A regional water authority keeps watch on its lakes and reservoirs. It needs a moored monitoring buoy that measures water quality, currents and weather through the open season and sends the readings ashore. Its own crews will launch and service the buoys from small boats for many years. Wearing parts must therefore come off with ordinary hand tools, and parts from different deliveries must interchange. The water-quality instrument is exchanged every few weeks, afloat, without lifting the buoy. One more instrument of the authority's choice must be easy to add later.

Boats will hit the buoy, and it must stay afloat when its hull is holed. The current profiler carries a compass. Air temperature ranges from -10 to 40 °C, and the buoy is taken ashore before ice forms.

| Target or limit | Value |
|---|---|
| Yearly volume | 120 |
| Size without mooring tackle | 1,000 mm across, 3,000 mm tall |
| Mass, fully equipped | 150 kg at most |
| Mean freeboard at rest | 210 mm at least |
| Steady mooring pull with a dry deck | 500 N |
| Rights itself from | 110° |
| Snatch lift by any one lifting point | 2,700 N |
| Mooring snatch, up to 30° off the axis | 2,000 N |
| Supply | 12 V, 39 W peak charging |
| Running without charge | 10 days at 2 W mean |
| Electronics enclosure | IP67 |
| Water-quality sensors | at least 0.7 m deep |
| Wind sensor | at least 1.2 m above water |
| Night mark | amber, 2 nautical miles |
| Water-quality sonde (given) | 76 x 460 mm, 1.8 kg |
| Current profiler (given) | 104 x 450 mm, 4.2 kg |
| Weather station (given) | 0.3 kg, 1-14 marine thread |
| Added instrument (given) | 4 inch NPT pipe thread |
| Mooring (given) | 13 mm chain end link |

The designer's answer:

## What the water asks

Three cases size the buoy.

- **Floating.** I plan for 120 kg equipped, so that the 150 kg limit keeps a reserve. A 500 N mooring pull adds 51 litres of displacement.
- **Lifting.** A 2,700 N snatch on one eye also tilts the buoy and bends the eye.
- **Mooring.** 2,000 N enters at the bottom and must reach the hull without pulling on foam.

## Choosing the layout

| Choice | Taken | Alternative | Why it loses |
|---|---|---|---|
| Buoyancy | solid foam ring round a sealed well | hollow shell | once holed, the well's 27 litres and some 8 of ballast and profiler can't carry 120 kg |
| Clamping the hull | steel tubes between the end plates | rods squeezing the foam | three rods at 25 kN would press about 0.13 m² of foam with nearly 0.6 MPa, far more than light foam bears |
| Ballast | 11.3 kg, 980 mm below mid-hull | under the hull, 312 mm below | equal moment needs 35 kg; net of its own volume this costs about 27 mm of freeboard |
| Solar panels | three leaning faces | flat on deck | they need 0.38 m² of about 0.43 m², leaving no room for lid and ports |

The free-turning buoy always shows some panel to the light.

## Hull and freeboard

The hull is 864 mm across and 508 mm high over a 3 mm skin. The radius follows from what it holds: a 272 mm well bore, then three ports at 305 mm radius whose 131 mm sockets reach 370.5 mm. The core's lower edge is at 371.8 mm there, so the foam outside each socket starts only 1.3 mm thick. The pipe fitting bedded in the socket backs it.

The foot and bilge displace about 74 litres with the ports flooded. Ballast and profiler displace 8 more. The remaining 38 litres come from the straight wall at 0.55 litres per mm, or 69 mm. That leaves about 220 mm of freeboard, and about 125 mm under the 500 N pull.

## Carrying loads past the foam

Three 3/4 inch tie rods stand at 250 mm radius, each in a 25.4 x 2.5 mm tube. The keel plate sinks 3 mm into the foam, then seats on the tubes. At 95 N m each nut gives about 25 kN (95 / (0.2 x 0.019 m)), or 139 MPa in the tube. Ribs tie the tubes to the well.

Hung by one eye, the buoy tilts about 27°. The side pull is some 1,200 N at 81 mm, about 100 N m. Less the 2.4 kN that pulls along the rod, the seat opens at 22.6 kN x 5.5 mm = 124 N m. Snatched on its side, the eye sees up to 2,700 N x 81 mm = 219 N m, but its seat opens at 25 kN x 5.5 mm = 138 N m. Each eye needs a broader foot, set straight on the deck plate without the 32 mm lock washer, and a deck lobe stiffened as widely, since only the 25.4 mm tube backs the 5 mm plate there. The notch in the tower's foot must clear it. To stay shut at 219 N m under 25 kN, the eye's foot must be at least 64 mm across, which puts its edge 6 mm from the tower's wall: foot, lobe and notch have to be worked out together.

Below, three bent legs meet in a boss, and one bolt joins it to the cage's boss. A grooved block between two plates grips both sets of legs, so the cage can't turn on its bolt.

In a straight pull each leg takes 667 N. As plain cantilevers the frame legs (179 mm arm, 4.8 mm wall) see 124 MPa and the cage legs (120 mm, 3 mm wall) 104 MPa, against a yield of 205 MPa.

The ballast rod alone would see 300 MPa with a 1,000 N side pull 204 mm from the cage. Two steel sleeves, clamped round it inside the weight, share that bending. The weight is heavy concrete without iron, for the profiler's compass.

## Dry well and power

Two 12 V 28 Ah batteries give 672 Wh; ten days at 2 W take 480 Wh. They lie low in a 262 mm well, where their 17 kg cost the least stability.

Lead batteries give off hydrogen. Two membrane vents open from their space, and the logger sits apart in a gasketed can under the lid. The lid seals on a 4 mm O-ring in a 3.1 mm groove, a squeeze of 22%. The flange is faced and grooved after welding, because welding distorts it.

## Instruments and service

The sonde stands on a bolt in a perforated 4 inch pipe below one port. Its sensors lie about 0.83 to 0.91 m deep. To change it, the crew removes one cap screw, slackens the other, swings the cap aside and lifts. The 460 mm sonde just clears the port below the antenna plate; one longer than about 490 mm must be leaned outward.

The profiler is strapped to the cage, with a peg that sets its beams clear of the ballast. The third port stays free, with its 4 inch NPT thread facing down.

A 610 mm mast puts the wind sensor about 1.47 m above water. On the tower's top plate it would sit at about 0.85 m.

## How the pieces are made at 120 a year

| Pieces | Material | Process | What it asks of the shape |
|---|---|---|---|
| Hull | foam, polyurea skin | routed from both sides, sprayed | bores open to a face |
| Deck, keel and tower plates | stainless 316 | laser, folding | flat blanks, common bend radii |
| Well | stainless 316 | rolled, welded, flange milled | 2 mm of stock on the flange |
| Frame and cage legs | stainless 316 tube | bending | one radius, 65 mm |
| Bosses, rods, sleeves | stainless 316 | turning | round profiles |
| Lid | aluminium 5052-H32 | laser, milling, anodising, powder coat | blind holes for inside screws |
| Caps, clamp block | HDPE | milling | flat sheet |
| Collars, top plates, saddles | PVC | milling | flat sheet |
| Port liners, sonde pipe | PVC pipe | sawing, drilling | standard pipe sizes |
| Louvres, 720 a year | ASA | injection moulding | 1.5° draft on the feet |

Bought parts include panels, batteries, regulator, modem, connectors, instruments, lantern, eye nuts, pipe fittings, weight, anode, shackle and swivel. The swivel lets the wind turn the buoy without winding up the chain. Wire locks the shackle pins.

## Leads

Six receptacles sit in the lid. The solar one has an M18 coupling and the sensor ones M20, so the panels can't be plugged into a sensor port. The profiler's lead runs down the second port and is tied to a frame leg. The weather station's lead stays inside the tower, with slack for the 150 mm that the tower can be lifted before its leads are unplugged. Much more slack, left loose, could hang outside the hull's 432 mm and snag a boat. The lid's inner leads carry slack, so it can be laid on the deck still connected.

## Assembly and access

1. Cement liners, fittings and collars into the hull.
2. Lower in the welded well, add rods and keel frame, and tighten onto the tubes.
3. Load the batteries, then bolt on the lid with its logger.
4. Bolt on the finished tower with six M8 bolts.
5. Add cage, ballast, profiler, sonde pipe and sonde, then the mooring.

The well opens only with the tower off: unplug its leads, remove six bolts and lift.

## Check against the brief

| Target | Verdict |
|---|---|
| 120 a year | only the louvre needs a mould; the hours per buoy have to be worked out |
| Size | met: hull 864 mm of 1,000, height about 2,655 mm of 3,000 |
| Mass | met by estimate, 120 kg of 150 |
| Freeboard 210 mm | to be tested; about 220 mm by the sum, less what the stays, new feet, stiffer lobes and any added ballast take |
| 500 N steady pull | met straight down, about 125 mm left; a slanting pull also heels the buoy, and about 18° wets the deck's edge: that heel has to be worked out |
| Righting from 110° | to be tested; the estimate is 110°, without margin, and the new feet and lobes add weight high up: the ballast must be sized again with them first |
| 2,700 N lift | missed: the eye seat holds by the sum when the buoy hangs free, but not in a snatch while it lies on its side, which waits for the new feet and stiffer lobes; that case, the deck lobe and the tower foot to be tested |
| 2,000 N snatch | met in line; 30° off to be tested, estimated near 200 MPa against 205 |
| 12 V, 39 W | 12 V met; 39 W only as the rated sum of three 13 W panels, which never all face the sun at once; the authority must say whether rated power will do, as 39 W in real sun needs far larger panels and tower |
| 10 days | met on rated capacity, 672 Wh for 480; the batteries must keep 71% of it when cold and aged, which is to be tested and sets when they are replaced |
| IP67 | to be tested |
| Sensor depth | met, 0.83 m at the sensors' upper ends for 0.7 m |
| Wind height | met, about 1.47 m for 1.2 m |
| Light | lantern rated 2 nautical miles; to be tested behind the mast, which dims a narrow sector |
| Afloat when holed | met; with the well flooded too, the foam still displaces 204 litres for 120 kg |
| Given interfaces | met as drawn: 1-14 mast stud, 4 inch NPT port, 16 mm pin in the chain link's 20 mm opening, seats for the 104 mm profiler |
| One more instrument | free port and capped spare lead are there; its weight in water has to fit within the freeboard to spare |
| Many years of service | not shown: fatigue of the legs' welds in waves, and corrosion, have to be worked out |
| Sonde exchanged afloat | met when clean, through its port from above: 95 mm bumpers in a 97.2 mm pipe; with a season's fouling to be tested |
| Hand tools, interchange | batteries, panels, anode and profiler come off with screws, bolts and nuts; interchange to be tested |
| Boat knocks, -10 to 40 °C | to be tested |
| Profiler's compass | to be tested; the weight has no iron, but the steel chain starts about 0.3 m below the profiler |

The narrow neck between frame and cage is the weak spot. With the hull held fast it bears only an estimated 650 N sideways, and it relies on a tight clamp. The buoy must never be towed or lifted sideways by its bottom eye. A crew hauling in the chain may still do so: stays from keel plate to cage must relieve the neck, worked out for that pull together with the cage's lower arms and the ballast rod. Their mass costs freeboard, where the 10 mm to spare carry only 5.5 kg.

Not yet in the model that follows:

- side pulls on top and bottom eyes, and the ballast sized again for them: hold up release
- charging power: to be answered before the tower is released

design.py (build123d, millimetres) builds the pieces and their assembly, and ends with product, the parts list, where each made piece names the folder of its shop programs. Its other words: bodies: what moves as one, the first standing still; joins: how the copies of a body hold; joints: a tree, each at 0 in the pose drawn; after: joints that move first; holds_by: the pair that keeps a setting, or hand, or load; loose: taken away before the rest moves; stops: copies that meet at the end of a range; cables: drawn only; order: each copy with the way it comes from, and how far; show: about six seconds of the product at work; stands: false if it is held, hung or bolted down; mounted: what a wall, door or bench holds; comes_out: pulls right out; slack: loose by nature, but captive; in_place: wound, tied or threaded where it sits; yearly: how many are made in a year; spec: the ratings, loads, sizes and flows of such a product; drives: what moves each axis; balances: it walks, flies, swims or balances. Part 1 of 3:

FILE: design.py
"""Moored data buoy: foam hull, sealed battery and logger well, solar tower, instrument cage and ballast.

Places are given in the buoy's own frame: z along its axis from the top of the hull, bearings about that axis.

Afloat it is to stand upright with at least 210 mm of freeboard, and to right itself from 110 degrees; both are still to be tested."""
import math

from build123d import *


LOBES = (90, 210, 330)  # bearings of the panels, eyes and legs
PORTS = (30, 150, 270)  # bearings of the ports, the tower's corners and the cage's sides
SONDE_PORT, SPARE_PORT, OPEN_PORT = PORTS
UNC, UNC_PITCH, UNC_CLEAR = 19.05, 2.54, 20.6  # 3/4-10 UNC
NPT, NPT_PITCH = 114.3, 3.175  # 4 inch pipe and its NPT thread, drawn parallel
TAP_DRILL = {3: 2.5, 4: 3.3, 5: 4.2, 6: 5, 8: 6.8}
CLEAR = {3: 3.4, 4: 4.5, 5: 5.5, 6: 6.6, 8: 9}
WASHER = {5: (5.3, 10, 1), 6: (6.4, 12, 1.6), 8: (8.4, 16, 1.6)}  # ISO 7089

# Hull: 864 x 508 over its skin. The foam core is drawn, cut smaller by the skin; its bores and the seats of plates and collars are masked
SKIN = 3  # sprayed polyurea
HULL_R, HULL_H = 864 / 2 - SKIN, 508 - 2 * SKIN
SHOULDER_H, SHOULDER_ANGLE, SHOULDER_BLEND, BILGE_Z = 60, 41, 15, -288
BILGE_ANGLE, STEP_R, STEP_H, STEP_CHAMFER, STEP_NOTCH_R = 30, 295, 115, 8, 85
BELLY_Z = STEP_H - HULL_H
DECK_R = HULL_R - SHOULDER_H * math.tan(math.radians(SHOULDER_ANGLE))
BILGE_R = HULL_R - (BILGE_Z - BELLY_Z) * math.tan(math.radians(BILGE_ANGLE))
PORT_R, PORT_BORE, SOCKET_BORE = 305, 114.7, 131  # liners and adapters are bedded in sealant
WELL_BORE, WELL_MOUTH, NUT_POCKET_H = 272, 5, 12  # the bore clears the well's welds
SPACER_BORE, SPACER_MOUTH_D, SPACER_MOUTH_H = 28, 38, 8  # the mouth clears a spacer tube's weld
HULL_SQUEEZE = 3  # the keel plate sinks so far into the foam, which shrinks 1.7 in the cold, and then seats on the spacer tubes

# Ports
LINER_ID, LINER_PROUD = 102.3, 10  # 4 inch schedule 40
ADAPTER_D, ADAPTER_SOCKET, ADAPTER_THREAD, ADAPTER_STOP = 130, 45, 30, 5
ADAPTER_L = ADAPTER_SOCKET + ADAPTER_STOP + ADAPTER_THREAD
LINER_L = LINER_PROUD - BELLY_Z - ADAPTER_THREAD - ADAPTER_STOP
CAP_D, CAP_T, CAP_EDGE, CAP_SCREW_R, CAP_SLOT = 164, 12, 1.5, 72, 14
COLLAR_H, COLLAR_BORE, COLLAR_EDGE = 25, 114.6, 1
CAP_TURN = {SONDE_PORT: 120, SPARE_PORT: -120}  # the slot's bearing from the port's own
PIPE_ID, PIPE_L = 97.2, 813  # 4 inch schedule 80
PIPE_HOLE_D, PIPE_HOLE_PITCH, PIPE_HOLE_ROWS, PIPE_HOLE_FIRST, STOP_BOLT_UP = 25, 60, 12, 70, 25  # six rows lie above the sonde's upper bumper
NIPPLE_HEX, NIPPLE_MOUTH, NIPPLE_LEAD = 12, 104, 12  # its mouth is wider than the liner, so that a sonde finds no ledge
PIPE_Z = BELLY_Z - NIPPLE_HEX - PIPE_L  # its lower end
SONDE_D, SONDE_L, SONDE_LIFT = 76, 460, 1230
BUMPER_D, BUMPER_BORE, BUMPER_H, BUMPER_Z = 95, 72, 8, (152, 360)  # they centre the sonde in its pipe
BUMPER_RING_D, BUMPER_RIBS, BUMPER_RIB_W = 79, 6, 6  # 30% of the pipe's bore stays open

# Deck, well and the frame through the hull
PLATE_T, DECK_PLATE_R, NOTCH_R, LOBE_FILLET = 5, 290, 101, 45
KEEL_T, KEEL_R, KEEL_HOLE, KEEL_NOTCH_AT, KEEL_NOTCH_R = 5, 278, 245, 380, 190
KEEL_Z = HULL_SQUEEZE - HULL_H - KEEL_T
WELL_ID, WELL_DEPTH, WELL_WALL, FLOOR_T = 262, 495, 2, 3
FLANGE_D, FLANGE_T = 344, 10
FLANGE_STOCK, FACED_D, LUG_R, LUG_W, LUG_TURN = 12, 353, 188, 20, 6  # three lugs lie on the deck lobes, beside the ribs
LID_Z = PLATE_T + FLANGE_T
FLOOR_Z = LID_Z - WELL_DEPTH
LID_D, LID_T, LID_EDGE, LID_BOLT_R, LID_BOLTS = 350, 10, 1, 160, 8
BUSH_D, BUSH_L, BUSH_FLANGE, LID_HOLE = 10, 8, (18, 1.5), 10.5  # they insulate the lid from its bolts
SEAL_ID, SEAL_CORD, GROOVE_ID, GROOVE_W, GROOVE_H = 275, 4, 280, 5.4, 3.1  # stretched 1.8% and squeezed 22%
GROOVE_R = (GROOVE_ID + GROOVE_W) / 2
EYE_R, EYE_RING_R, EYE_WIRE, EYE_RING_Z, EYE_BASE_D, EYE_BASE_H = 250, 30, 14, 53, 35, 32
EYE_SHOULDER, EYE_BLEND = 5, 3
LOCK_T, LOCK_D = 4.8, 32
TIE_L, TIE_THREAD, JAM_NUT_H = 585, 52, 10.7
SPACER_TUBE_D, SPACER_TUBE_WALL, SPACER_TUBE_L = 25.4, 2.5, HULL_H - HULL_SQUEEZE
RIB_R, RIB_ROOT_H, RIB_TIP_H = EYE_R - SPACER_TUBE_D / 2, 50, 30
RIB_SLOT_W, RIB_SLOT_H = 20, RIB_ROOT_H + 2
WELD_NUT_AF, WELD_NUT_H, WELD_NUT_PILOT = 14, 6.5, (10.5, 1.1)  # DIN 929 M8

# Lid fittings and logger
SOCKET_R, SOCKET_THREAD, SOCKET_TAIL, SOCKET_SEAT, PLUG_L = 50, 16, 18, 5, 100
SOCKETS = dict(solar=30, cage=90, spare=270, weather=210, sonde=150, air=330)
SENSOR_NOSE, SOLAR_NOSE = 20, 18  # coupling threads: the panels' plug fits no sensor port
COAX_R, COAXES, SMALL_THREAD, LARGE_THREAD = 74, (0, 60), 12, 20
VENT_R, VENTS = 117, (160, 340)  # outside the logger's can, over the batteries
BOARD_W, BOARD_L, BOARD_T, BOARD_CORNER, BOARD_HOLES, STANDOFF_L = 100, 120, 1.6, 5, (84, 104), 40
STANDOFF_AF, STANDOFF_STUD = 5.5, 6
BOARD_Z = LID_Z - STANDOFF_L - BOARD_T
BOARD_PORTS = dict(cage=(0, 40), sonde=(-28, 40), weather=(-28, -40), spare=(0, -40), air=(28, -40))
BOARD_POWER, BOARD_MODEM = (-42, 0), (42, 0)
CAN_D, CAN_H, CAN_WALL, CAN_FLANGE_D, CAN_SCREW_R, CAN_SCREWS, CAN_BEND = 178, 75, 1.5, 208, 98, 6, 4
GASKET_T, GASKET_SQUEEZED = 2, 1.4
CAN_TOP = LID_Z - GASKET_SQUEEZED
CAN_Z = CAN_TOP - CAN_H
MODEM, MODEM_HOLES, MODEM_EAR = (45, 70, 16), 57, (12, 1.5)
DRYER, DRYER_AT = (35, 60, 12), (15, 0)
GLANDS, GLAND_HOLE, GLAND_TAIL, GLAND_H, LEAD_D = dict(power=(-55, 14), solar=(-55, -14)), 12.2, 8, 22, 5
BLIND_THREAD, BLIND_DRILL = 6.5, 7.5

# Batteries
BATTERY, TERMINAL_X, TERMINAL_Y, TERMINAL_H = (175, 166, 125), 70, 45, 8
CRADLE_D, CRADLE_H, CRADLE_FLOOR, CHANNEL_X, CHANNEL_W, BATTERY_CORNER = 260, 95, 25, 58, 24, 11
LOOP_W, LOOP_T, LOOP_GRIP, LOOP_RISE, LOOP_WINDOW = 25, 1.2, 110, 20, (44, 174)
STACK_PITCH = CRADLE_FLOOR + BATTERY[2]
HOLD_Z, HOLD_D, HOLD_T, HOLD_ROD_R, HOLD_ROD_L = FLOOR_Z + 2 * STACK_PITCH, 254, 12, 108, 320
FLOOR_BOSS_D, FLOOR_BOSS_H, ROD_IN = 16, 20, 12
REGULATOR, REGULATOR_AT, REGULATOR_HOLES = (55, 152, 34), (-55, 0), 140
FUSE, FUSE_AT = (22, 50, 24), (38, 45)

# Tower
SHEET_T, BEND_R = 2, 3
FACE_W, FACE_R, KINK_Z, LEAN, TOWER_H = 284, 212, 56, 14.5, 502
FOOT_R, FOOT_EDGE, FOOT_BOLT_R, FOOT_BOLT_T, FOOT_HOLE = 288, 258, 240, 103, 11
EYE_NOTCH_R, EYE_NOTCH_W = 226, 48  # its floor; the flanks open at 45 degrees
WINDOW, WINDOW_R = (230, 370), 25
GUSSET_Z, REFLECTOR_T, REFLECTOR_EDGE = (160, 500), 0.5, 4
PANEL_L, PANEL_T, PANEL_UP, PANEL_GAP, PANEL_HOLES = 442, 3, 225, 5, (186, 416)
WELD_STUD_L, WELD_STUD_FLANGE, SPACER_D = 20, (6.5, 1), 13  # ISO 13918 PT M5
CELL_PITCH, CELL_GAP, CELLS, CELL_T = 55, 2, (5, 7), 0.4
JUNCTION, JUNCTION_UP = (50, 40, 16), 110
HEAD_T = 8
HEAD_Z = TOWER_H - HEAD_T
TOP_T, TOP_SIDE, TOP_CORNER, TOP_BOLT_R, TOP_INNER_R = 12, 94.5, 170, 140, 84
TOP_Z = TOWER_H + TOP_T
CABLE_HOLE_D, CABLE_CLEAR_D, CABLE_HOLE_R, CABLE_HOLE_TURN = 18, 28, 78, 28
M12_PLUG_D, M12_PLUG_L, M12_NOSE = 14.5, 42, 9  # IEC 61076-2-101; the plug passes the holes in both plates
PROBE_CLEAR_D, STATION_SOCKET = 24, (28, 0, 32)
POST_D, POST_H, POST_R = 35, 70, 104
LOUVRE_D, LOUVRE_PITCH, LOUVRES, LOUVRE_FLAT_R, LOUVRE_RIM_Z = 124, 12, 6, 48, 2
LOUVRE_WALL, LOUVRE_HOLE, LOUVRE_BOSS_D, SHIELD_SCREW_R, DRAFT = 2, 40, 9, 36, 1.5
ROOF_Z, ROOF_T, EAR_R, EAR_D, EAR_TURN = TOP_Z + LOUVRES * LOUVRE_PITCH, 14, 64, 38, -60
ROOF_SINK_D, ROOF_SINK = 10, 6
RIM_SCREW_TURN, RIM_SCREW_Z, RIM_TAP, RIM_DRILL = 203, 5, 9, 12
BEACON_Z, BEACON_BASE_H, BEACON_BAND_H, BEACON_LENS_H = ROOF_Z + ROOF_T, 11, 8, 19
BEACON_BAND_D, BEACON_LENS_D, BEACON_LENS_BORE, BEACON_EDGE = 115, 110, 92, 4
WING_AT, WING_TURN, WING_SIDE, WING_CORNER, WING_HOLE_R, WING_CENTRE_HOLE = (163, 58), 47, 87, 156, 135, 25
WHIP_AT, WHIP_D, WHIP_H, WHIP_FOOT = (213, 95), 38, 78, (41, 4)
PUCK_AT, PUCK_D, PUCK_H = (158, 8), 60, 60
AERIAL_THREAD = 16
MAST_R, MAST_D, MAST_WALL, MAST_FLANGE_D, MAST_FLANGE_T = (TOP_BOLT_R + TOP_INNER_R) / 2, 25.4, 3, 76, 8
MAST_L, STUD_COLLAR, STUD_SPIGOT, STUD_L, STUD_PITCH = 610, 10, 15, 25, 1.814  # 1-14 marine mount
STUD_COLLAR_D, STUD_SPIGOT_D, STUD_RELIEF = 30, MAST_D - 2 * MAST_WALL - 0.2, (22.4, 4)
MAST_TOP = TOP_Z + MAST_FLANGE_T + MAST_L
TAPE_W, TAPE_Z, CABLE_D = 20, (584, 673, 891, 911), 6
LEAD_TIE_BORE, LEAD_TIE_W, LEAD_TIE_T, LEAD_TIE_TAIL = 7, 3.6, 1.2, 46
COMBINER, COMBINER_R = (30, 56, 20), 62

# Lower frame, cage and ballast
TUBE_D, TUBE_BEND, CAGE_WALL, FRAME_WALL = 22.2, 65, 3, 4.8  # 7/8 inch tube; the frame's longer arms take the heavier wall
BOSS_D, BOSS_L, TAIL_BOSS_L, BOSS_SOCKET_D, BOSS_SOCKET_R, BOSS_VENT = 38, 36, 45, 22.4, 15, 12
BOSS_SOCKET_POINT = BOSS_SOCKET_D / 2 / math.tan(math.radians(118 / 2))
FRAME_R, FRAME_H = 198, 163
JOINT_Z = KEEL_Z - FRAME_H
CAGE_R, CAGE_L = 139, 490
CAGE_Z, CAGE_LEG_H = JOINT_Z - CAGE_L, CAGE_L - (BOSS_L + TAIL_BOSS_L) / 2
BRACE_W, BRACE_T, BRACE_Z, BRACE_SLOT, BRACE_SLOT_T = 38, 3, (JOINT_Z - 160, JOINT_Z - 350), (5, 15), 26
BRACE_L = CAGE_R * math.sqrt(3) - TUBE_D
CLAMP_D, CLAMP_BORE, CLAMP_BOLT_R, CLAMP_GROOVE, CLAMP_T = 104, 50, 40, 23.2, 6
CLAMP_BOLTS = range(0, 360, 60)
CLAMP_Z = (BOSS_L + TUBE_D) / 2  # from the joint to each clamp plate
CLAMP_H = 2 * CLAMP_Z - 0.2  # the plates grip the legs first, then seat on the block
BOLT_L, CASTLE_AF, CASTLE_H, CASTLE_SLOT, PIN_HOLE = 101.6, 28.6, 20.6, (4.8, 6.4), 4
SPLIT_PIN = (3.6, 7.1, 8, CASTLE_AF - 1.6, 32)  # over the legs, eye width and height, grip, length
PIN_UP = LOCK_T + CASTLE_H - 3  # from a boss to its split pin
WEIGHT_D, WEIGHT_H, WEIGHT_BORE, WEIGHT_HUB = 226, 118, 51, 120
PAD_D, PAD_BORE, PAD_T, PAD_SQUEEZE, FLAT_D, FLAT_T = 76, 32.5, 13, 0.5, 37, 3
SLEEVE_D, SLEEVE_BORE, SLEEVE_COLLAR = 32, 19.5, (50.5, 15)
SLEEVE_L = WEIGHT_H / 2 + PAD_T - PAD_SQUEEZE
WEIGHT_Z = CAGE_Z - FLAT_T - SLEEVE_L - WEIGHT_H / 2
TAIL_Z = CAGE_Z - 2 * (FLAT_T + SLEEVE_L)  # the foot of the bottom eye
TAIL_RING_R, TAIL_WIRE, TAIL_RING_Z, TAIL_BASE_D, TAIL_BASE_H = 19, 13, 43, 33, 27
BALLAST_ROD_L, BALLAST_ROD_IN = 248, 24
ANODE_D, ANODE_L, ANODE_SCREW_Y, ANODE_Z = 54, 54, 18, JOINT_Z - 255
PROFILER_D, PROFILER_L, PROFILER_Z, PROFILER_T = 104, 450, CAGE_Z - 10, 34
SADDLE_W, SADDLE_T, SADDLE_DEEP, SADDLE_SCREWS, SADDLE_TAP, SADDLE_DRILL = 44, 42, 46, 24, 11, 14
BAND_W, BAND_T, BAND_GRIP, RUBBER_T, RUBBER_SQUEEZE = 12.7, 0.7, 0.2, 5, 1
SEAT_R = PROFILER_D / 2 + RUBBER_T - RUBBER_SQUEEZE
TIE_W, TIE_Z = 4.8, (KEEL_Z - 55, KEEL_Z - 78)
PROFILER_R = CAGE_R / 2 + BRACE_T / 2 + SADDLE_T + PROFILER_D / 2
# A peg turns one of the profiler's three beams straight outward; the axes of the other two pass the ballast by 33 and the chain by 146
BEAM_SLANT, BEAM_R, BEAM_D, PEG_D, PEG_L, PEG_HOLE = 25, 27, 28, 8, 10, 8.5
PROFILER_TURN = math.degrees(math.atan2(PROFILER_T, PROFILER_R))

# Mooring tackle
PIN_D, JAW_GAP, JAW_T, JAW_THROAT, SWIVEL_BASE, LINK = 16, 27, 14, 27, 12, (13, 20, 45)
SHACKLE_L, BOW_D, BOW_FLARE = 58, 42, 20
PITCH_Z = TAIL_Z - TAIL_RING_Z - TAIL_RING_R + (TAIL_WIRE + PIN_D) / 2
ROLL_Z = PITCH_Z - SHACKLE_L + PIN_D / 2
YAW_Z = ROLL_Z - JAW_THROAT - SWIVEL_BASE
HEAVE_Z = YAW_Z - JAW_THROAT - SWIVEL_BASE

UP, DOWN = (Align.CENTER, Align.CENTER, Align.MIN), (Align.CENTER, Align.CENTER, Align.MAX)
FLIP = Rot(X=180)
SIN_LEAN, COS_LEAN = math.sin(math.radians(LEAN)), math.cos(math.radians(LEAN))
SLOPE_L = (TOWER_H - KINK_Z) / COS_LEAN
SLOPE = Plane((FACE_R, 0, KINK_Z), x_dir=(0, 1, 0), z_dir=(COS_LEAN, 0, SIN_LEAN))  # the outside of a tower face
PANEL = SLOPE.location * Pos(0, PANEL_UP)
WING = Pos(*WING_AT) * Rot(Z=WING_TURN)
RIM = Vector(WEIGHT_D / 2, WEIGHT_Z + 2)
TILT = math.degrees(math.atan2(HULL_R - RIM.X, BILGE_Z - RIM.Y))
POSE = Pos(Z=RIM.X * math.cos(math.radians(TILT)) - RIM.Y * math.sin(math.radians(TILT))) * Rot(X=90 - TILT)


def polar(bearing, r, z=0, t=0):
    """A place at radius r on that bearing, t to its left, with x pointing outward."""
    return Rot(Z=bearing) * Pos(r, t, z)


def xy(place):
    return place.position.X, place.position.Y


def corner(z):
    """Radius and half width of the gap between two tower faces at height z."""
    inside = FACE_R - ((z - KINK_Z) * SIN_LEAN + SHEET_T) / COS_LEAN
    return inside / 2 + FACE_W * math.sqrt(3) / 4, inside * math.sqrt(3) / 2 - FACE_W / 4


GUSSET_RISE = Vector(corner(GUSSET_Z[1])[0] - corner(GUSSET_Z[0])[0], 0, GUSSET_Z[1] - GUSSET_Z[0])
GUSSET = Plane((corner(GUSSET_Z[0])[0], 0, GUSSET_Z[0]), x_dir=(0, 1, 0), z_dir=Vector(0, 1, 0).cross(GUSSET_RISE)).location
FOOT_BOLTS = [polar(a, FOOT_BOLT_R, t=s * FOOT_BOLT_T) for a in LOBES for s in (-1, 1)]
LID_HOLES = [polar(SPARE_PORT + k * 360 / LID_BOLTS, LID_BOLT_R) for k in range(LID_BOLTS)]
LUGS = [polar(a + LUG_TURN, LUG_R) for a in LOBES]
CAN_HOLES = [polar(k * 360 / CAN_SCREWS, CAN_SCREW_R) for k in range(CAN_SCREWS)]
STANDOFFS = GridLocations(*BOARD_HOLES, 2, 2).locations
STUDS = GridLocations(*PANEL_HOLES, 2, 2).locations
WING_BOLTS = [polar(SONDE_PORT, r) for r in (TOP_BOLT_R, TOP_INNER_R)]
MAST_BOLTS = [polar(OPEN_PORT, r) for r in (TOP_BOLT_R, TOP_INNER_R)]
CORNER_BOLT, POST = polar(SPARE_PORT, TOP_BOLT_R), polar(SPARE_PORT, POST_R)
TOP_HOLES = [*WING_BOLTS, *MAST_BOLTS, CORNER_BOLT, POST]
SHIELD_HOLES = [polar(a, SHIELD_SCREW_R) for a in LOBES]
CABLE_HOLE = polar(OPEN_PORT + CABLE_HOLE_TURN, CABLE_HOLE_R)
COMBINER_AT = polar(LOBES[0], COMBINER_R)
EARS = [polar(EAR_TURN + a, EAR_R) for a in (0, 180)]
RIM_SCREW = polar(RIM_SCREW_TURN, LOUVRE_D / 2 + 1, RIM_SCREW_Z) * Rot(Y=90)
HOLD_RODS = [Pos(0, s * HOLD_ROD_R) for s in (-1, 1)]
REGULATOR_SCREWS = [Pos(*REGULATOR_AT) * Pos(0, s * REGULATOR_HOLES / 2) for s in (-1, 1)]
FUSE_SCREW = Pos(*FUSE_AT) * Pos(0, -FUSE[1] / 2 - 6)
MODEM_SCREWS = [Pos(s * MODEM_HOLES / 2) for s in (-1, 1)]
CAPS = [polar(a, PORT_R) * Rot(Z=turn) for a, turn in CAP_TURN.items()]
SADDLE_HOLES = [Pos(Z=s * SADDLE_SCREWS / 2) * Rot(Y=-90) for s in (-1, 1)]
CAP_SCREWS = [Pos(0, s * CAP_SCREW_R) for s in (-1, 1)]
PEG = Rot(Z=PROFILER_TURN) * Rot(Y=-90)  # from the profiler's axis toward the buoy's
SADDLE_AXIS = Pos(SADDLE_T + PROFILER_D / 2)


# ---------------------------------------------------------------- hull and ports

def make_hull():
    with BuildPart() as hull:
        with BuildSketch(Plane.XZ) as section:
            Polygon((WELL_BORE / 2 + WELL_MOUTH, 0), (WELL_BORE / 2, -WELL_MOUTH), (WELL_BORE / 2, -HULL_H), (STEP_R - STEP_CHAMFER, -HULL_H), (STEP_R, STEP_CHAMFER - HULL_H),
                    (STEP_R, BELLY_Z), (BILGE_R, BELLY_Z), (HULL_R, BILGE_Z), (HULL_R, -SHOULDER_H), (DECK_R, 0), align=None)
            fillet(section.vertices().filter_by(lambda v: v.X > STEP_R and v.Y > BILGE_Z / 2), SHOULDER_BLEND)
        revolve(axis=Axis.Z)
        with Locations(*[polar(a, PORT_R, BELLY_Z) for a in PORTS]):
            Cylinder(PORT_BORE / 2, HULL_H, align=UP, mode=Mode.SUBTRACT)
            Cylinder(SOCKET_BORE / 2, ADAPTER_L, align=UP, mode=Mode.SUBTRACT)
            Cylinder(STEP_NOTCH_R, STEP_H, align=DOWN, mode=Mode.SUBTRACT)
        with Locations(*[polar(a, EYE_R) for a in LOBES]):
            CounterBoreHole(SPACER_BORE / 2, SPACER_MOUTH_D / 2, SPACER_MOUTH_H)
        with Locations(*FOOT_BOLTS):  # room for the weld nuts
            Hole(SPACER_BORE / 2, NUT_POCKET_H)
        with BuildSketch():  # room for the deck ribs
            with Locations(*[polar(a, EYE_R / 2) for a in LOBES]):
                SlotCenterToCenter(EYE_R, RIB_SLOT_W)
        extrude(amount=-RIB_SLOT_H, mode=Mode.SUBTRACT)
    return hull.part


def tube(outside, inside, length):
    with BuildPart() as piece:
        with BuildSketch():
            Circle(outside / 2)
            Circle(inside / 2, mode=Mode.SUBTRACT)
        extrude(amount=length)
    return piece.part


def make_port_liner():
    return tube(NPT, LINER_ID, LINER_L)


def make_port_collar():
    with BuildPart() as collar:
        with BuildSketch():
            Circle(CAP_D / 2)
            Circle(COLLAR_BORE / 2, mode=Mode.SUBTRACT)
            with Locations(*CAP_SCREWS):
                Circle(8 / 2, mode=Mode.SUBTRACT)  # M8
        extrude(amount=COLLAR_H)
        chamfer(collar.faces().sort_by(Axis.Z)[-1].outer_wire().edges(), COLLAR_EDGE)  # the seam under the cap
    return collar.part


def make_port_cap():
    with BuildPart() as cap:
        with BuildSketch():
            Circle(CAP_D / 2)
            with Locations((CAP_D / 2, 0)):
                SlotCenterToCenter(CAP_D, CAP_SLOT, mode=Mode.SUBTRACT)  # for the cable
            with Locations(*CAP_SCREWS):
                Circle(CLEAR[8] / 2, mode=Mode.SUBTRACT)
        extrude(amount=CAP_T)
        chamfer(cap.faces().sort_by(Axis.Z)[-1].outer_wire().edges(), CAP_EDGE)
    return cap.part


PIPE_HOLES = [Pos(Z=PIPE_HOLE_FIRST + k * PIPE_HOLE_PITCH) * Rot(Z=45 * (k % 2) + a) for k in range(PIPE_HOLE_ROWS) for a in (0, 90)]


def make_sonde_pipe():
    """The lower holes let the water flow past the sensors. The upper ones, 1.6 times the bore together, let the water that rises and falls in the port
    go in and out above the sonde: at 0.45 m/s it lifts 0.5 N of the 4.4 N with which the sonde stands on its bolt."""
    with BuildPart() as pipe:
        add(tube(NPT, PIPE_ID, PIPE_L))
        with Locations(*PIPE_HOLES):
            Cylinder(PIPE_HOLE_D / 2, 2 * NPT, rotation=(0, 90, 0), mode=Mode.SUBTRACT)
        with Locations((0, 0, STOP_BOLT_UP)):
            Cylinder(CLEAR[8] / 2, 2 * NPT, rotation=(90, 0, 0), mode=Mode.SUBTRACT)
    return pipe.part


# ---------------------------------------------------------------- deck, well and lid

def lobed(radius, notch_at, notch_r):
    with BuildSketch() as outline:
        with Locations(Rot(Z=PORTS[0])):
            Circle(radius)
        with Locations(*[polar(a, notch_at) for a in PORTS]):
            Circle(notch_r, mode=Mode.SUBTRACT)
        fillet(outline.vertices().filter_by(lambda v: abs(math.hypot(v.X, v.Y) - radius) < 0.1), LOBE_FILLET)
        with Locations(*[polar(a, EYE_R) for a in LOBES]):
            Circle(UNC_CLEAR / 2, mode=Mode.SUBTRACT)
    return outline.sketch


def make_deck_plate():
    with BuildPart() as plate:
        extrude(lobed(DECK_PLATE_R, PORT_R, NOTCH_R), PLATE_T)
        Hole(WELL_ID / 2)
        with Locations(*FOOT_BOLTS):
            Hole(WELD_NUT_PILOT[0] / 2 + 0.1)
        with Locations(*LUGS):  # under the flange's lugs
            Hole(CLEAR[8] / 2)
    return plate.part


def make_deck_rib():  # from the well to a spacer tube, so that a lobe bears its lifting eye's side pull
    root = WELL_ID / 2 + WELL_WALL
    with BuildPart() as rib:
        with BuildSketch():
            Polygon((root, 0), (root, -RIB_ROOT_H), (RIB_R, -RIB_TIP_H), (RIB_R, 0), align=None)
        extrude(amount=PLATE_T)
    return rib.part


def make_spacer_tube():
    """Its tie rod draws deck plate and keel plate onto its ends, so the foam carries none of the preload."""
    return tube(SPACER_TUBE_D, SPACER_TUBE_D - 2 * SPACER_TUBE_WALL, SPACER_TUBE_L)


def make_keel_plate():
    with BuildPart() as plate:
        extrude(lobed(KEEL_R, KEEL_NOTCH_AT, KEEL_NOTCH_R), KEEL_T)
        Hole(KEEL_HOLE / 2)  # the water cools the well's floor
    return plate.part


def make_well_tube():  # rolled from sheet; it butts under the deck plate
    return tube(WELL_ID + 2 * WELL_WALL, WELL_ID, -FLOOR_Z)


def make_well_floor():  # it covers half of the tube's wall, and the seam fills the corner
    with BuildPart() as floor:
        Cylinder((WELL_ID + WELL_WALL) / 2, FLOOR_T, align=UP)
    return floor.part


def make_floor_boss():
    with BuildPart() as boss:
        add(tube(FLOOR_BOSS_D, 6, FLOOR_BOSS_H))  # M6
        chamfer(boss.edges().filter_by(GeomType.CIRCLE).group_by(SortBy.RADIUS)[-1].sort_by(Axis.Z)[-1], 0.5)
    return boss.part


def make_well_flange():
    """Faced and grooved once it is welded in: screws through its lugs and the deck lobes hold the well on the mill, clear of the cutter.
    The groove opens upward, so the O-ring stays in view while the lid goes on."""
    with BuildPart() as flange:
        with BuildSketch() as outline:
            Circle(FLANGE_D / 2)
            with Locations(*[lug * Pos(-LUG_W) for lug in LUGS]):
                SlotCenterToCenter(2 * LUG_W, LUG_W)
            fillet(outline.vertices().filter_by(lambda v: abs(math.hypot(v.X, v.Y) - FLANGE_D / 2) < 0.1 and min(v.distance_to(lug.position) for lug in LUGS) < 2 * LUG_W), FLANGE_STOCK / 2)
            Circle(WELL_ID / 2, mode=Mode.SUBTRACT)
        extrude(amount=FLANGE_STOCK)
        with Locations((0, 0, FLANGE_T)):  # the lid's seat
            Cylinder(FACED_D / 2, FLANGE_STOCK, align=UP, mode=Mode.SUBTRACT)
        with BuildSketch(Plane.XY.offset(FLANGE_T)):  # O-ring groove
            Circle(GROOVE_ID / 2 + GROOVE_W)
            Circle(GROOVE_ID / 2, mode=Mode.SUBTRACT)
        extrude(amount=-GROOVE_H, mode=Mode.SUBTRACT)
        with Locations(*LID_HOLES):
            Hole(8 / 2)  # M8
        with Locations(*LUGS):
            Hole(CLEAR[6] / 2)
    return flange.part


def make_lid():
    with BuildPart() as lid:
        Cylinder(LID_D / 2, LID_T, align=UP)
        chamfer(lid.edges().sort_by(Axis.Z)[-1], LID_EDGE)
        with Locations(*LID_HOLES):
            Hole(LID_HOLE / 2)
        with Locations(*[polar(a, SOCKET_R) for a in SOCKETS.values()]):
            Hole(SOCKET_THREAD / 2)  # M16 x 1.5
        with Locations(*[polar(a, COAX_R) for a in COAXES]):
            Hole(SMALL_THREAD / 2)  # M12 x 1.5
        with Locations(*[polar(a, VENT_R) for a in VENTS]):
            Hole(LARGE_THREAD / 2)  # M20 x 1.5
        with Locations(*STANDOFFS, *CAN_HOLES, *MODEM_SCREWS):  # blind M3
            Cylinder(3 / 2, BLIND_THREAD, align=UP, mode=Mode.SUBTRACT)
            Cylinder(TAP_DRILL[3] / 2, BLIND_DRILL, align=UP, mode=Mode.SUBTRACT)
    return lid.part


def make_tie_rod():  # 3/4-10 UNC at both ends
    """Its lifting eye is welded on, and is held along the tower's foot while the nut under the keel plate is drawn up to 95 N m.
    That clamps eye, plates and spacer tube with 25 kN: the eye neither lifts nor turns while the buoy hangs free, but a snatch with the buoy on its side can still open its seat."""
    with BuildPart() as rod:
        Cylinder(UNC / 2, TIE_L)
        chamfer(rod.edges().filter_by(GeomType.CIRCLE), 1.8)
    return rod.part


def make_logger_board():
    with BuildPart() as board:
        with BuildSketch():
            RectangleRounded(BOARD_W, BOARD_L, BOARD_CORNER)
            with Locations(*STANDOFFS):
                Circle(3.2 / 2, mode=Mode.SUBTRACT)
        extrude(amount=BOARD_T)
    return board.part


def make_logger_can():
    with BuildPart() as can:
        with BuildSketch(Plane.XZ) as section:
            Polygon((0, 0), (CAN_D / 2, 0), (CAN_D / 2, CAN_H - CAN_WALL), (CAN_FLANGE_D / 2, CAN_H - CAN_WALL), (CAN_FLANGE_D / 2, CAN_H),
                    (CAN_D / 2 - CAN_WALL, CAN_H), (CAN_D / 2 - CAN_WALL, CAN_WALL), (0, CAN_WALL), align=None)
            for bend, radius in (((CAN_D / 2 - CAN_WALL, CAN_WALL), CAN_BEND), ((CAN_D / 2, 0), CAN_BEND + CAN_WALL),
                                 ((CAN_D / 2, CAN_H - CAN_WALL), CAN_BEND), ((CAN_D / 2 - CAN_WALL, CAN_H), CAN_BEND + CAN_WALL)):
                fillet(section.vertices().sort_by_distance((*bend, 0))[0], radius)
        revolve(axis=Axis.Z)
        with Locations(*CAN_HOLES):
            Hole(CLEAR[3] / 2)
        with Locations(*GLANDS.values()):
            Hole(GLAND_HOLE / 2)
    return can.part


def make_can_gasket():  # keeps the batteries' gas from the logger
    with BuildPart() as gasket:
        add(tube(CAN_FLANGE_D, CAN_D + 2 * CAN_BEND, GASKET_T))
        with Locations(*CAN_HOLES):
            Hole(CLEAR[3] / 2)
    return gasket.part


def well_disc(across, rod_hole):
    with BuildSketch() as disc:
        Circle(across / 2)
        with Locations(*[(CHANNEL_X + across / 2, s * TERMINAL_Y) for s in (-1, 1)]):
            RectangleRounded(across, CHANNEL_W, BATTERY_CORNER, mode=Mode.SUBTRACT)  # one slot for each terminal and its lead
        RectangleRounded(*LOOP_WINDOW, BATTERY_CORNER, mode=Mode.SUBTRACT)  # for the lifting loops
        with Locations(*HOLD_RODS):
            Circle(rod_hole / 2, mode=Mode.SUBTRACT)
    return disc.sketch


def make_battery_cradle():
    with BuildPart() as cradle:
        extrude(well_disc(CRADLE_D, FLOOR_BOSS_D + 8), CRADLE_H)
        with BuildSketch(Plane.XY.offset(CRADLE_FLOOR)):
            RectangleRounded(*BATTERY[:2], BATTERY_CORNER)
        extrude(amount=CRADLE_H, mode=Mode.SUBTRACT)
    return cradle.part


def make_hold_down():
    with BuildPart() as plate:
        extrude(well_disc(HOLD_D, CLEAR[6]), HOLD_T)
        with Locations(*REGULATOR_SCREWS, FUSE_SCREW):
            Hole(4 / 2)  # M4
    return plate.part


# ---------------------------------------------------------------- tower

def foot_openings():
    flare = FOOT_EDGE - EYE_NOTCH_R
    with BuildSketch() as openings:
        Polygon((EYE_NOTCH_R, -EYE_NOTCH_W / 2), (FOOT_EDGE, -EYE_NOTCH_W / 2 - flare), (FOOT_EDGE, EYE_NOTCH_W / 2 + flare), (EYE_NOTCH_R, EYE_NOTCH_W / 2), align=None)  # lifts past the eye
        fillet(openings.vertices().group_by(Axis.X)[0], 10)
        with Locations((FOOT_BOLT_R, FOOT_BOLT_T), (FOOT_BOLT_R, -FOOT_BOLT_T)):
            Circle(FOOT_HOLE / 2)  # wide enough for the scatter of a welded tower
    return openings.sketch


def make_tower_face():
    inside = FACE_R - SHEET_T
    inner_kink = KINK_Z - SHEET_T * math.tan(math.radians(LEAN / 2))
    top = FACE_R - SLOPE_L * SIN_LEAN
    with BuildPart() as face:
        with BuildSketch(Plane.XZ) as section:
            Polygon((inside, PLATE_T), (FOOT_EDGE, PLATE_T), (FOOT_EDGE, PLATE_T + SHEET_T), (FACE_R, PLATE_T + SHEET_T), (FACE_R, KINK_Z), (top, TOWER_H),
                    (top - SHEET_T * COS_LEAN, TOWER_H - SHEET_T * SIN_LEAN), (inside, inner_kink), align=None)
            for bend, radius in (((FACE_R, PLATE_T + SHEET_T), BEND_R), ((inside, PLATE_T), BEND_R + SHEET_T), ((inside, inner_kink), BEND_R), ((FACE_R, KINK_Z), BEND_R + SHEET_T)):
                fillet(section.vertices().sort_by_distance((*bend, 0))[0], radius)
        extrude(amount=FACE_W / 2, both=True)
        Cylinder(FOOT_R, TOWER_H + 1, align=UP, rotation=(0, 0, 180), mode=Mode.INTERSECT)  # the foot's corners follow the deck plate
        extrude(foot_openings(), PLATE_T + SHEET_T, mode=Mode.SUBTRACT)
        with BuildSketch(Plane(PANEL)):
            RectangleRounded(*WINDOW, WINDOW_R)
        extrude(amount=-SHEET_T, mode=Mode.SUBTRACT)
    return face.part


def trapezium(edge, thickness):
    low, high = (corner(z)[1] - edge for z in GUSSET_Z)
    with BuildPart() as piece:
        with BuildSketch():
            Polygon((-low, edge), (low, edge), (high, GUSSET_RISE.length - 2 * edge), (-high, GUSSET_RISE.length - 2 * edge), align=None)
        extrude(amount=thickness)
    return piece.part


def make_gusset():
    return trapezium(0, SHEET_T)


def make_reflector():
    return trapezium(REFLECTOR_EDGE, REFLECTOR_T)


def three_cornered(side, reach, turn):
    with BuildSketch() as outline:
        RegularPolygon(side, 3, major_radius=False, rotation=turn)
        RegularPolygon(reach, 3, major_radius=False, rotation=turn + 60, mode=Mode.INTERSECT)
    return outline.sketch


def make_tower_head():
    with BuildPart() as plate:
        extrude(three_cornered(FACE_R - SLOPE_L * SIN_LEAN - SHEET_T * COS_LEAN, TOP_CORNER, PORTS[0]), HEAD_T)
        Hole(PROBE_CLEAR_D / 2)
        with Locations(*TOP_HOLES):
            Hole(8 / 2)  # M8
        with Locations(*SHIELD_HOLES, COMBINER_AT):
            Hole(5 / 2)  # M5
        with Locations(CABLE_HOLE):
            Hole(CABLE_CLEAR_D / 2)  # wide, so that the cable bears only on the plastic plate above
    return plate.part


def make_top_plate():
    with BuildPart() as plate:
        extrude(three_cornered(TOP_SIDE, TOP_CORNER, PORTS[0]), TOP_T)
        Hole(LARGE_THREAD / 2)  # M20 x 1.5 for the air probe, which lifts out with its plug on
        with Locations(*TOP_HOLES):
            Hole(CLEAR[8] / 2)
        with Locations(*SHIELD_HOLES):
            Hole(CLEAR[5] / 2)
        with Locations(CABLE_HOLE):
            Hole(CABLE_HOLE_D / 2)
    return plate.part


WING_HOLES = [*WING_BOLTS, *(WING * polar(a, WING_HOLE_R) for a in (0, 120, 240)), WING * polar(-46, 75)]


def make_antenna_plate():
    with BuildPart() as plate:
        with BuildSketch():
            with Locations(WING):
                add(three_cornered(WING_SIDE, WING_CORNER, 0))
        extrude(amount=TOP_T)
        with Locations(*WING_HOLES):
            Hole(CLEAR[8] / 2)
        with Locations(WING_AT):
            Hole(WING_CENTRE_HOLE / 2)
        with Locations(WHIP_AT, PUCK_AT):
            Hole(AERIAL_THREAD / 2 + 0.25)
    return plate.part


def make_post():
    with BuildPart() as post:
        add(tube(POST_D, CLEAR[8], POST_H))
        chamfer(post.edges().filter_by(GeomType.CIRCLE).group_by(SortBy.RADIUS)[-1], 1)
    return post.part


def louvre_section():
    """A flat ring whose skirt curves down to the rim."""
    drop, reach = LOUVRE_PITCH - LOUVRE_RIM_Z, LOUVRE_D / 2 - LOUVRE_FLAT_R
    with BuildSketch(Plane.XZ) as section:
        with BuildLine():
            under = LOUVRE_PITCH - LOUVRE_WALL
            Polyline((LOUVRE_FLAT_R, LOUVRE_PITCH), (LOUVRE_HOLE / 2, LOUVRE_PITCH), (LOUVRE_HOLE / 2, under), (LOUVRE_FLAT_R, under))
            TangentArc((LOUVRE_FLAT_R, LOUVRE_PITCH), (LOUVRE_FLAT_R + reach, LOUVRE_PITCH - drop), tangent=(1, 0))
            TangentArc((LOUVRE_FLAT_R, under), (LOUVRE_D / 2 - LOUVRE_WALL, LOUVRE_RIM_Z), tangent=(1, 0))
            Line((LOUVRE_D / 2 - LOUVRE_WALL, LOUVRE_RIM_Z), (LOUVRE_D / 2, LOUVRE_RIM_Z))
        make_face()
    return section.sketch


def make_louvre():
    with BuildPart() as louvre:
        revolve(louvre_section(), Axis.Z)
        with Locations(*SHIELD_HOLES):  # feet that space the stack
            foot, taper = LOUVRE_PITCH - LOUVRE_WALL, math.tan(math.radians(DRAFT))
            Cone(LOUVRE_BOSS_D / 2, LOUVRE_BOSS_D / 2 + foot * taper, foot, align=UP)
        fillet(louvre.edges().filter_by(GeomType.CIRCLE).filter_by(lambda e: abs(e.arc_center.Z - foot) < 0.01 and e.radius < LOUVRE_BOSS_D), LOUVRE_WALL / 2)
        with Locations(*SHIELD_HOLES):
            Cone(CLEAR[5] / 2 + LOUVRE_PITCH * taper / 2, CLEAR[5] / 2, LOUVRE_PITCH, align=UP, mode=Mode.SUBTRACT)
    return louvre.part


def eared():
    with BuildSketch() as outline:
        with Locations(Rot(Z=EAR_TURN)):
            Circle(LOUVRE_D / 2 + 1)
        with Locations(*[ear * Rot(Z=180) for ear in EARS]):
            Circle(EAR_D / 2)
        fillet(outline.vertices(), 6)
    return outline.sketch


def make_shield_roof():
    with BuildPart() as roof:
        extrude(eared(), ROOF_T)
        with Locations(*[Pos(Z=ROOF_T) * hole for hole in SHIELD_HOLES]):
            CounterBoreHole(CLEAR[5] / 2, ROOF_SINK_D / 2, ROOF_SINK)
        with Locations(*EARS):
            Hole(6 / 2)  # M6
        with Locations(RIM_SCREW):
            Hole(4 / 2, RIM_TAP)  # M4
            Hole(TAP_DRILL[4] / 2, RIM_DRILL)
    return roof.part


def make_mast_flange():
    with BuildPart() as flange:
        add(tube(MAST_FLANGE_D, 10, MAST_FLANGE_T))  # the bore vents the mast while it is welded
        with GridLocations(TOP_BOLT_R - TOP_INNER_R, 0, 2, 1):
            Hole(CLEAR[8] / 2)
    return flange.part


def make_mast():
    return tube(MAST_D, MAST_D - 2 * MAST_WALL, MAST_L)


def turned(*profile, bore=0):
    """A solid of revolution about z from (radius, z) points, listed from the bottom up."""
    with BuildPart() as piece:
        with BuildSketch(Plane.XZ):
            Polygon((bore / 2, profile[0][1]), *profile, (bore / 2, profile[-1][1]), align=None)
        revolve(axis=Axis.Z)
    return piece.part


def make_mast_stud():  # 1-14 UNS marine mount
    spigot, collar, relief, crest = STUD_SPIGOT_D / 2, STUD_COLLAR_D / 2, STUD_RELIEF[0] / 2, MAST_D / 2
    run_out, top = STUD_COLLAR + STUD_RELIEF[1], STUD_COLLAR + STUD_L
    with BuildPart() as stud:
        with BuildSketch(Plane.XZ):
            Polygon((0, -STUD_SPIGOT), (spigot, -STUD_SPIGOT), (spigot, 0), (collar, 0), (collar, STUD_COLLAR), (relief, STUD_COLLAR), (relief, run_out),
                    (crest, run_out), (crest, top), (0, top), align=None)
        revolve(axis=Axis.Z)
        chamfer(stud.edges().filter_by(GeomType.CIRCLE).sort_by(Axis.Z)[0], 0.5)
        chamfer(stud.edges().filter_by(GeomType.CIRCLE).sort_by(Axis.Z)[-1], 1.5)
    return stud.part


# ---------------------------------------------------------------- lower frame, cage and ballast

def bent_tube(wall, *corners):
    with BuildPart() as leg:
        with BuildLine(Plane.XZ) as path:
            FilletPolyline(*corners, radius=TUBE_BEND)
        with BuildSketch(Plane((corners[0][0], 0, corners[0][1]), z_dir=(1, 0, 0))):
            Circle(TUBE_D / 2)
            Circle(TUBE_D / 2 - wall, mode=Mode.SUBTRACT)
        sweep(path=path.line)
    return leg.part


def make_frame_leg():
    """With its clamp it stays just under yield when the floating buoy is snatched with 2000 N, 30 degrees off its axis;
    with the hull held fast it bears 650 N across the bottom eye, so the buoy is never towed or lifted sideways by that eye."""
    return bent_tube(FRAME_WALL, (BOSS_SOCKET_R, 0), (FRAME_R, 0), (FRAME_R, FRAME_H - BOSS_L / 2))


def make_cage_leg():
    return bent_tube(CAGE_WALL, (BOSS_SOCKET_R, 0), (CAGE_R, 0), (CAGE_R, CAGE_LEG_H), (BOSS_SOCKET_R, CAGE_LEG_H))


def socketed_boss(length):
    with BuildPart() as boss:
        Cylinder(BOSS_D / 2, length)
        Hole(UNC_CLEAR / 2)
        chamfer(boss.edges().filter_by(GeomType.CIRCLE).group_by(SortBy.RADIUS)[-1], 1)
        with Locations(*[polar(a, BOSS_SOCKET_R) * Rot(Y=90) for a in LOBES]):  # sockets for the legs, vented for welding
            Cylinder(BOSS_SOCKET_D / 2, BOSS_D, align=UP, mode=Mode.SUBTRACT)
            Cone(0, BOSS_SOCKET_D / 2, BOSS_SOCKET_POINT, align=DOWN, mode=Mode.SUBTRACT)
            Cylinder(BOSS_VENT / 2, BOSS_SOCKET_R / 2, align=DOWN, mode=Mode.SUBTRACT)
    return boss.part


def make_boss():
    return socketed_boss(BOSS_L)


def make_tail_boss():
    return socketed_boss(TAIL_BOSS_L)


def make_brace():
    with BuildPart() as brace:
        with BuildSketch():
            Rectangle(BRACE_L, BRACE_W)
            with GridLocations(2 * PROFILER_T, 0, 2, 1):  # two seats for a saddle and its band clamp
                with GridLocations(2 * BRACE_SLOT_T, 0, 2, 1):
                    RectangleRounded(*BRACE_SLOT, 1, mode=Mode.SUBTRACT)
                with GridLocations(0, SADDLE_SCREWS, 1, 2):
                    Circle(CLEAR[4] / 2, mode=Mode.SUBTRACT)
        extrude(amount=BRACE_T)
    return brace.part


def clamp_ring():
    with BuildSketch() as ring:
        Circle(CLAMP_D / 2)
        Circle(CLAMP_BORE / 2, mode=Mode.SUBTRACT)
        with Locations(*[polar(a, CLAMP_BOLT_R) for a in CLAMP_BOLTS]):
            Circle(CLEAR[6] / 2, mode=Mode.SUBTRACT)
    return ring.sketch


def make_clamp_plate():
    with BuildPart() as plate:
        extrude(clamp_ring(), CLAMP_T)
    return plate.part


def make_clamp_block():
    """Its grooves take the legs of frame and cage, so that the cage can't turn on its bolt; between them it backs the plates under every bolt."""
    with BuildPart() as block:
        extrude(clamp_ring(), CLAMP_H / 2, both=True)
        with Locations(*[polar(a, CLAMP_D / 2, s * BOSS_L / 2) for a in LOBES for s in (-1, 1)]):
            Box(CLAMP_D - CLAMP_BORE / 2, CLAMP_GROOVE, TUBE_D, mode=Mode.SUBTRACT)
    return block.part

def make_saddle():
    with BuildPart() as saddle:
        with BuildSketch():
            Rectangle(SADDLE_DEEP, SADDLE_W, align=(Align.MIN, Align.CENTER))
            with Locations(SADDLE_AXIS):
                Circle(SEAT_R, mode=Mode.SUBTRACT)
        extrude(amount=BRACE_W / 2, both=True)
        with Locations(*SADDLE_HOLES):
            Hole(4 / 2, SADDLE_TAP)  # M4
            Hole(TAP_DRILL[4] / 2, SADDLE_DRILL)
        with Locations(SADDLE_AXIS * PEG):
            Cylinder(PEG_HOLE / 2, SEAT_R + PEG_L, align=UP, mode=Mode.SUBTRACT)
    return saddle.part


BALLAST_PIN_Z = BALLAST_ROD_IN + CAGE_Z + TAIL_BOSS_L + PIN_UP - TAIL_Z


def make_ballast_rod():  # 3/4-10 UNC; threaded at its ends only
    with BuildPart() as rod:
        Cylinder(UNC / 2, BALLAST_ROD_L, align=UP)
        chamfer(rod.edges().filter_by(GeomType.CIRCLE), 1.8)
        with Locations((0, 0, BALLAST_PIN_Z)):
            Cylinder(PIN_HOLE / 2, 2 * UNC, rotation=(0, 90, 0), mode=Mode.SUBTRACT)
    return rod.part


def make_ballast_washer():
    with BuildPart() as piece:
        add(tube(PAD_D, PAD_BORE, PAD_T))
        chamfer(piece.edges().filter_by(GeomType.CIRCLE).group_by(SortBy.RADIUS)[-1], 1)
    return piece.part


def make_ballast_sleeve():
    """Two of them reach from flat washer to flat washer: the castle nut clamps steel on steel, and they back the rod in bending. Their collars centre the weight."""
    collar_d, collar_l = SLEEVE_COLLAR
    with BuildPart() as sleeve:
        Cylinder(collar_d / 2, collar_l, align=UP)
        Cylinder(SLEEVE_D / 2, SLEEVE_L, align=UP)
        Hole(SLEEVE_BORE / 2)
        ends = sleeve.edges().filter_by(GeomType.CIRCLE).filter_by(lambda e: e.radius > SLEEVE_BORE / 2 + 1).sort_by(Axis.Z)
        chamfer([ends[0], ends[-1]], 0.5)
    return sleeve.part


# ---------------------------------------------------------------- bought: fasteners

def shank(d, length):
    return turned((d / 2 - 0.6, -length), (d / 2, 0.6 - length), (d / 2, 0))


def hexagon(flats, height, z=0):
    with BuildPart() as head:
        with BuildSketch(Plane.XY.offset(z)):
            RegularPolygon(flats / 2, 6, major_radius=False)
        extrude(amount=height)
        edge = min(0.06 * flats, height / 3)
        add(turned((flats / 2, z), (0.59 * flats, z + edge), (0.59 * flats, z + height - edge), (flats / 2, z + height)), mode=Mode.INTERSECT)
    return head.part


def hex_bolt(d, length, flange=0):
    flats, height = {6: (10, 4), 8: (13, 5.3), UNC: (CASTLE_AF, 12)}[d]
    with BuildPart() as bolt:
        add(shank(d, length))
        add(hexagon(flats, height + 2.8 * bool(flange)))
        if flange:
            add(turned((flange / 2, 0), (flange / 2, 1.2), (flats / 2 - 0.5, 2.8)))
    return bolt.part


def socket_screw(d, length):
    head, key = {3: (5.5, 2.5), 4: (7, 3), 5: (8.5, 4), 6: (10, 5), 8: (13, 6)}[d]
    with BuildPart() as screw:
        add(shank(d, length))
        add(turned((head / 2, 0), (head / 2, 0.9 * d), (head / 2 - 0.1 * d, d)))
        with BuildSketch(Plane.XY.offset(d)):
            RegularPolygon(key / 2, 6, major_radius=False)
        extrude(amount=-0.55 * d, mode=Mode.SUBTRACT)
    return screw.part


def make_dome_screw():
    with BuildPart() as screw:
        with BuildSketch(Plane.XZ):
            with BuildLine():
                Polyline((0, 6), (0, 0), (12, 0), (12, 1))
                TangentArc((0, 6), (12, 1), tangent=(1, 0))
            make_face()
        revolve(axis=Axis.Z)
        add(shank(8, 90))
        with BuildSketch(Plane.XY.offset(3)):
            RegularPolygon(2.5, 6, major_radius=False)
        extrude(amount=3, mode=Mode.SUBTRACT)
    return screw.part


def lock_nut(d):
    flats, body, height = {5: (8, 4.7, 6.2), 6: (10, 5.2, 7), 8: (13, 6.8, 9.2)}[d]
    with BuildPart() as nut:
        add(hexagon(flats, body))
        add(turned((0.47 * flats, body), (0.4 * flats, height)))
        Hole(d / 2)
    return nut.part


def plain_nut(flats, height, d):
    with BuildPart() as nut:
        add(hexagon(flats, height))
        Hole(d / 2)
    return nut.part


def make_weld_nut():
    with BuildPart() as nut:
        add(hexagon(WELD_NUT_AF, WELD_NUT_H))
        Cylinder(WELD_NUT_PILOT[0] / 2, WELD_NUT_PILOT[1], align=DOWN)
        Hole(8 / 2)
    return nut.part


def make_panel_stud():
    flange_d, flange_h = WELD_STUD_FLANGE
    with BuildPart() as stud:
        Cylinder(flange_d / 2, flange_h, align=UP)
        Cylinder(TAP_DRILL[5] / 2, 2 * flange_h, align=UP)  # the thread's run-out
        with Locations((0, 0, WELD_STUD_L)):
            Cylinder(5 / 2, WELD_STUD_L - 2 * flange_h, align=DOWN)
        chamfer(stud.edges().group_by(Axis.Z)[-1], 0.5)
    return stud.part


def make_lid_bush():
    flange_d, flange_t = BUSH_FLANGE
    return turned((BUSH_D / 2 - 0.3, -BUSH_L), (BUSH_D / 2, 0.5 - BUSH_L), (BUSH_D / 2, 0), (flange_d / 2, 0), (flange_d / 2, flange_t), bore=WASHER[8][0])


def washer(d):
    return tube(WASHER[d][1], WASHER[d][0], WASHER[d][2])


def make_lock_washer():
    with BuildPart() as ring:
        add(tube(LOCK_D, 19.4, LOCK_T))
        Box(LOCK_D, 1.2, 3 * LOCK_T, align=(Align.MIN, Align.CENTER, Align.CENTER), mode=Mode.SUBTRACT)
    return ring.part


def eye_nut(ring_r, wire, ring_z, base_d, base_h, shoulder=2, blend=0):
    r = base_d / 2
    with BuildPart() as eye:
        add(turned((r, 0), (r, 4), (r - 1.5, 6), (r - 1.5, base_h)))
        fillet(eye.edges().sort_by(Axis.Z)[-1], shoulder)
        with Locations((0, 0, ring_z)):
            Torus(ring_r, wire / 2, rotation=(0, 90, 0))
        if blend:
            fillet(eye.edges().filter_by(GeomType.BSPLINE), blend)
        Cylinder(UNC / 2, ring_z, align=UP, mode=Mode.SUBTRACT)
    return eye.part


def make_eye_nut():
    return eye_nut(EYE_RING_R, EYE_WIRE, EYE_RING_Z, EYE_BASE_D, EYE_BASE_H, EYE_SHOULDER, EYE_BLEND)


def make_ballast_eye():
    return eye_nut(TAIL_RING_R, TAIL_WIRE, TAIL_RING_Z, TAIL_BASE_D, TAIL_BASE_H)


def make_castle_nut():
    with BuildPart() as nut:
        add(hexagon(CASTLE_AF, CASTLE_H - CASTLE_SLOT[1]))
        Cylinder(CASTLE_AF / 2 - 0.8, CASTLE_H, align=UP)
        with Locations(*[Pos(Z=CASTLE_H) * Rot(Z=a) for a in (0, 60, 120)]):
            Box(2 * CASTLE_AF, *CASTLE_SLOT, align=DOWN, mode=Mode.SUBTRACT)
        Hole(UNC / 2)
    return nut.part


def make_cage_bolt():
    with BuildPart() as bolt:
        add(hex_bolt(UNC, BOLT_L))
        with Locations((0, 0, -2 * BOSS_L - PIN_UP)):
            Cylinder(PIN_HOLE / 2, 2 * UNC, rotation=(0, 90, 0), mode=Mode.SUBTRACT)
    return bolt.part


def make_split_pin():
    """Half-round wire folded to an eye at z = 0; the legs run down through the nut and are bent apart behind it."""
    d, width, height, through, length = SPLIT_PIN
    gap, turn = 0.01 * d, math.radians(40)
    r, h = (width - d) / 2 + gap, height - width / 2
    r_foot = (h * h + gap * gap - r * r) / (2 * (r - gap))
    x, z = (r_foot + gap) * r / (r_foot + r), r_foot * h / (r_foot + r)
    with BuildPart() as pin:
        for side in (1, -1):
            with BuildSketch() as section:
                Circle(d / 2)
                with Locations((side * (gap - d), 0)):
                    Rectangle(2 * d, 2 * d, mode=Mode.SUBTRACT)
            bent, tail = (side * (gap + d - d * math.cos(turn)), -through - d * math.sin(turn)), length - through - d * turn + 2 * (side > 0)
            with BuildLine(Plane.XZ) as leg:
                Line((side * gap, 0), (side * gap, -through))
                TangentArc((side * gap, -through), bent, tangent=(0, -1))
                Line(bent, (bent[0] + side * tail * math.sin(turn), bent[1] - tail * math.cos(turn)))
            sweep(section.sketch, path=leg.line)
        with BuildLine(Plane.XZ) as eye_line:
            foot = TangentArc((-gap, 0), (-x, z), tangent=(0, 1))
            eye = TangentArc((-x, z), (x, z), tangent=foot % 1)
            TangentArc((x, z), (gap, 0), tangent=eye % 1)
        sweep(section.sketch, path=eye_line.line)
    return pin.part


def make_standoff():
    with BuildPart() as standoff:
        Cylinder(0.59 * STANDOFF_AF, STANDOFF_L, align=UP)
        chamfer(standoff.edges().filter_by(GeomType.CIRCLE), 0.08 * STANDOFF_AF)
        with BuildSketch():
            RegularPolygon(STANDOFF_AF / 2, 6, major_radius=False, rotation=30)
        extrude(amount=STANDOFF_L, mode=Mode.INTERSECT)
        with Locations((0, 0, STANDOFF_L)):
            Cylinder(3 / 2, STANDOFF_STUD, align=DOWN, mode=Mode.SUBTRACT)
        Cylinder(3 / 2 - 0.325, 0.75, align=DOWN)  # undercut
        with Locations((0, 0, -0.75)):
            Cylinder(3 / 2, STANDOFF_STUD - 0.75, align=DOWN)
        chamfer(standoff.edges().group_by(Axis.Z)[0], 0.3)
    return standoff.part


def make_o_ring():
    with BuildPart() as ring:
        Torus((GROOVE_ID + SEAL_CORD) / 2, SEAL_CORD / 2)
    return ring.part


def make_band_clamp():
    """Round the profiler, through the brace's slots and behind the brace; origin on the profiler's axis."""
    back = -PROFILER_D / 2 - SADDLE_T - BRACE_T
    side = BRACE_SLOT_T - BRACE_SLOT[0] / 2
    with BuildPart() as band:
        for grow, mode in ((BAND_T, Mode.ADD), (0, Mode.SUBTRACT)):
            radius, knee = PROFILER_D / 2 - BAND_GRIP + grow, (back + BRACE_T + grow, side + grow)
            touch = math.atan2(knee[1], knee[0]) - math.acos(radius / math.hypot(*knee))
            x, y = radius * math.cos(touch), radius * math.sin(touch)
            with BuildSketch():
                with BuildLine():
                    Polyline((x, y), knee, (back - grow, knee[1]), (back - grow, -knee[1]), (knee[0], -knee[1]), (x, -y))
                    ThreePointArc((x, -y), (radius, 0), (x, y))
                make_face()
            extrude(amount=BAND_W / 2, both=True, mode=mode)
        with Locations((PROFILER_D / 2 + 5.1, 0, 0)):  # the worm's housing
            Cylinder(5, 22, rotation=(90, 0, 0))
    return band.part


def make_saddle_pad():
    """It keeps the band tight when the profiler shrinks in cold water; origin on the profiler's axis."""
    with BuildPart() as pad:
        with BuildSketch():
            Circle(SEAT_R)
            Circle(SEAT_R - RUBBER_T, mode=Mode.SUBTRACT)
            Rectangle(PROFILER_D, SADDLE_W - 2, align=(Align.MAX, Align.CENTER), mode=Mode.INTERSECT)
        extrude(amount=BRACE_W / 2, both=True)
        with Locations(PEG):
            Cylinder(PEG_HOLE / 2, PROFILER_D, align=UP, mode=Mode.SUBTRACT)
    return pad.part


def binding(tube_d, width, thickness):
    """Tape or a tie round a tube and the cable beside it."""
    with BuildPart() as loop:
        for grow, mode in ((thickness, Mode.ADD), (0, Mode.SUBTRACT)):
            big, small, apart = tube_d / 2 + grow, CABLE_D / 2 + 0.3 + grow, (tube_d + CABLE_D) / 2 + 0.2
            c = (big - small) / apart
            s = math.sqrt(1 - c * c)
            with BuildSketch():
                with BuildLine():
                    ThreePointArc((big * c, big * s), (-big, 0), (big * c, -big * s))
                    ThreePointArc((apart + small * c, small * s), (apart + small, 0), (apart + small * c, -small * s))
                    for side in (-1, 1):
                        Line((big * c, side * big * s), (apart + small * c, side * small * s))
                make_face()
            extrude(amount=width, mode=mode)
    return loop.part
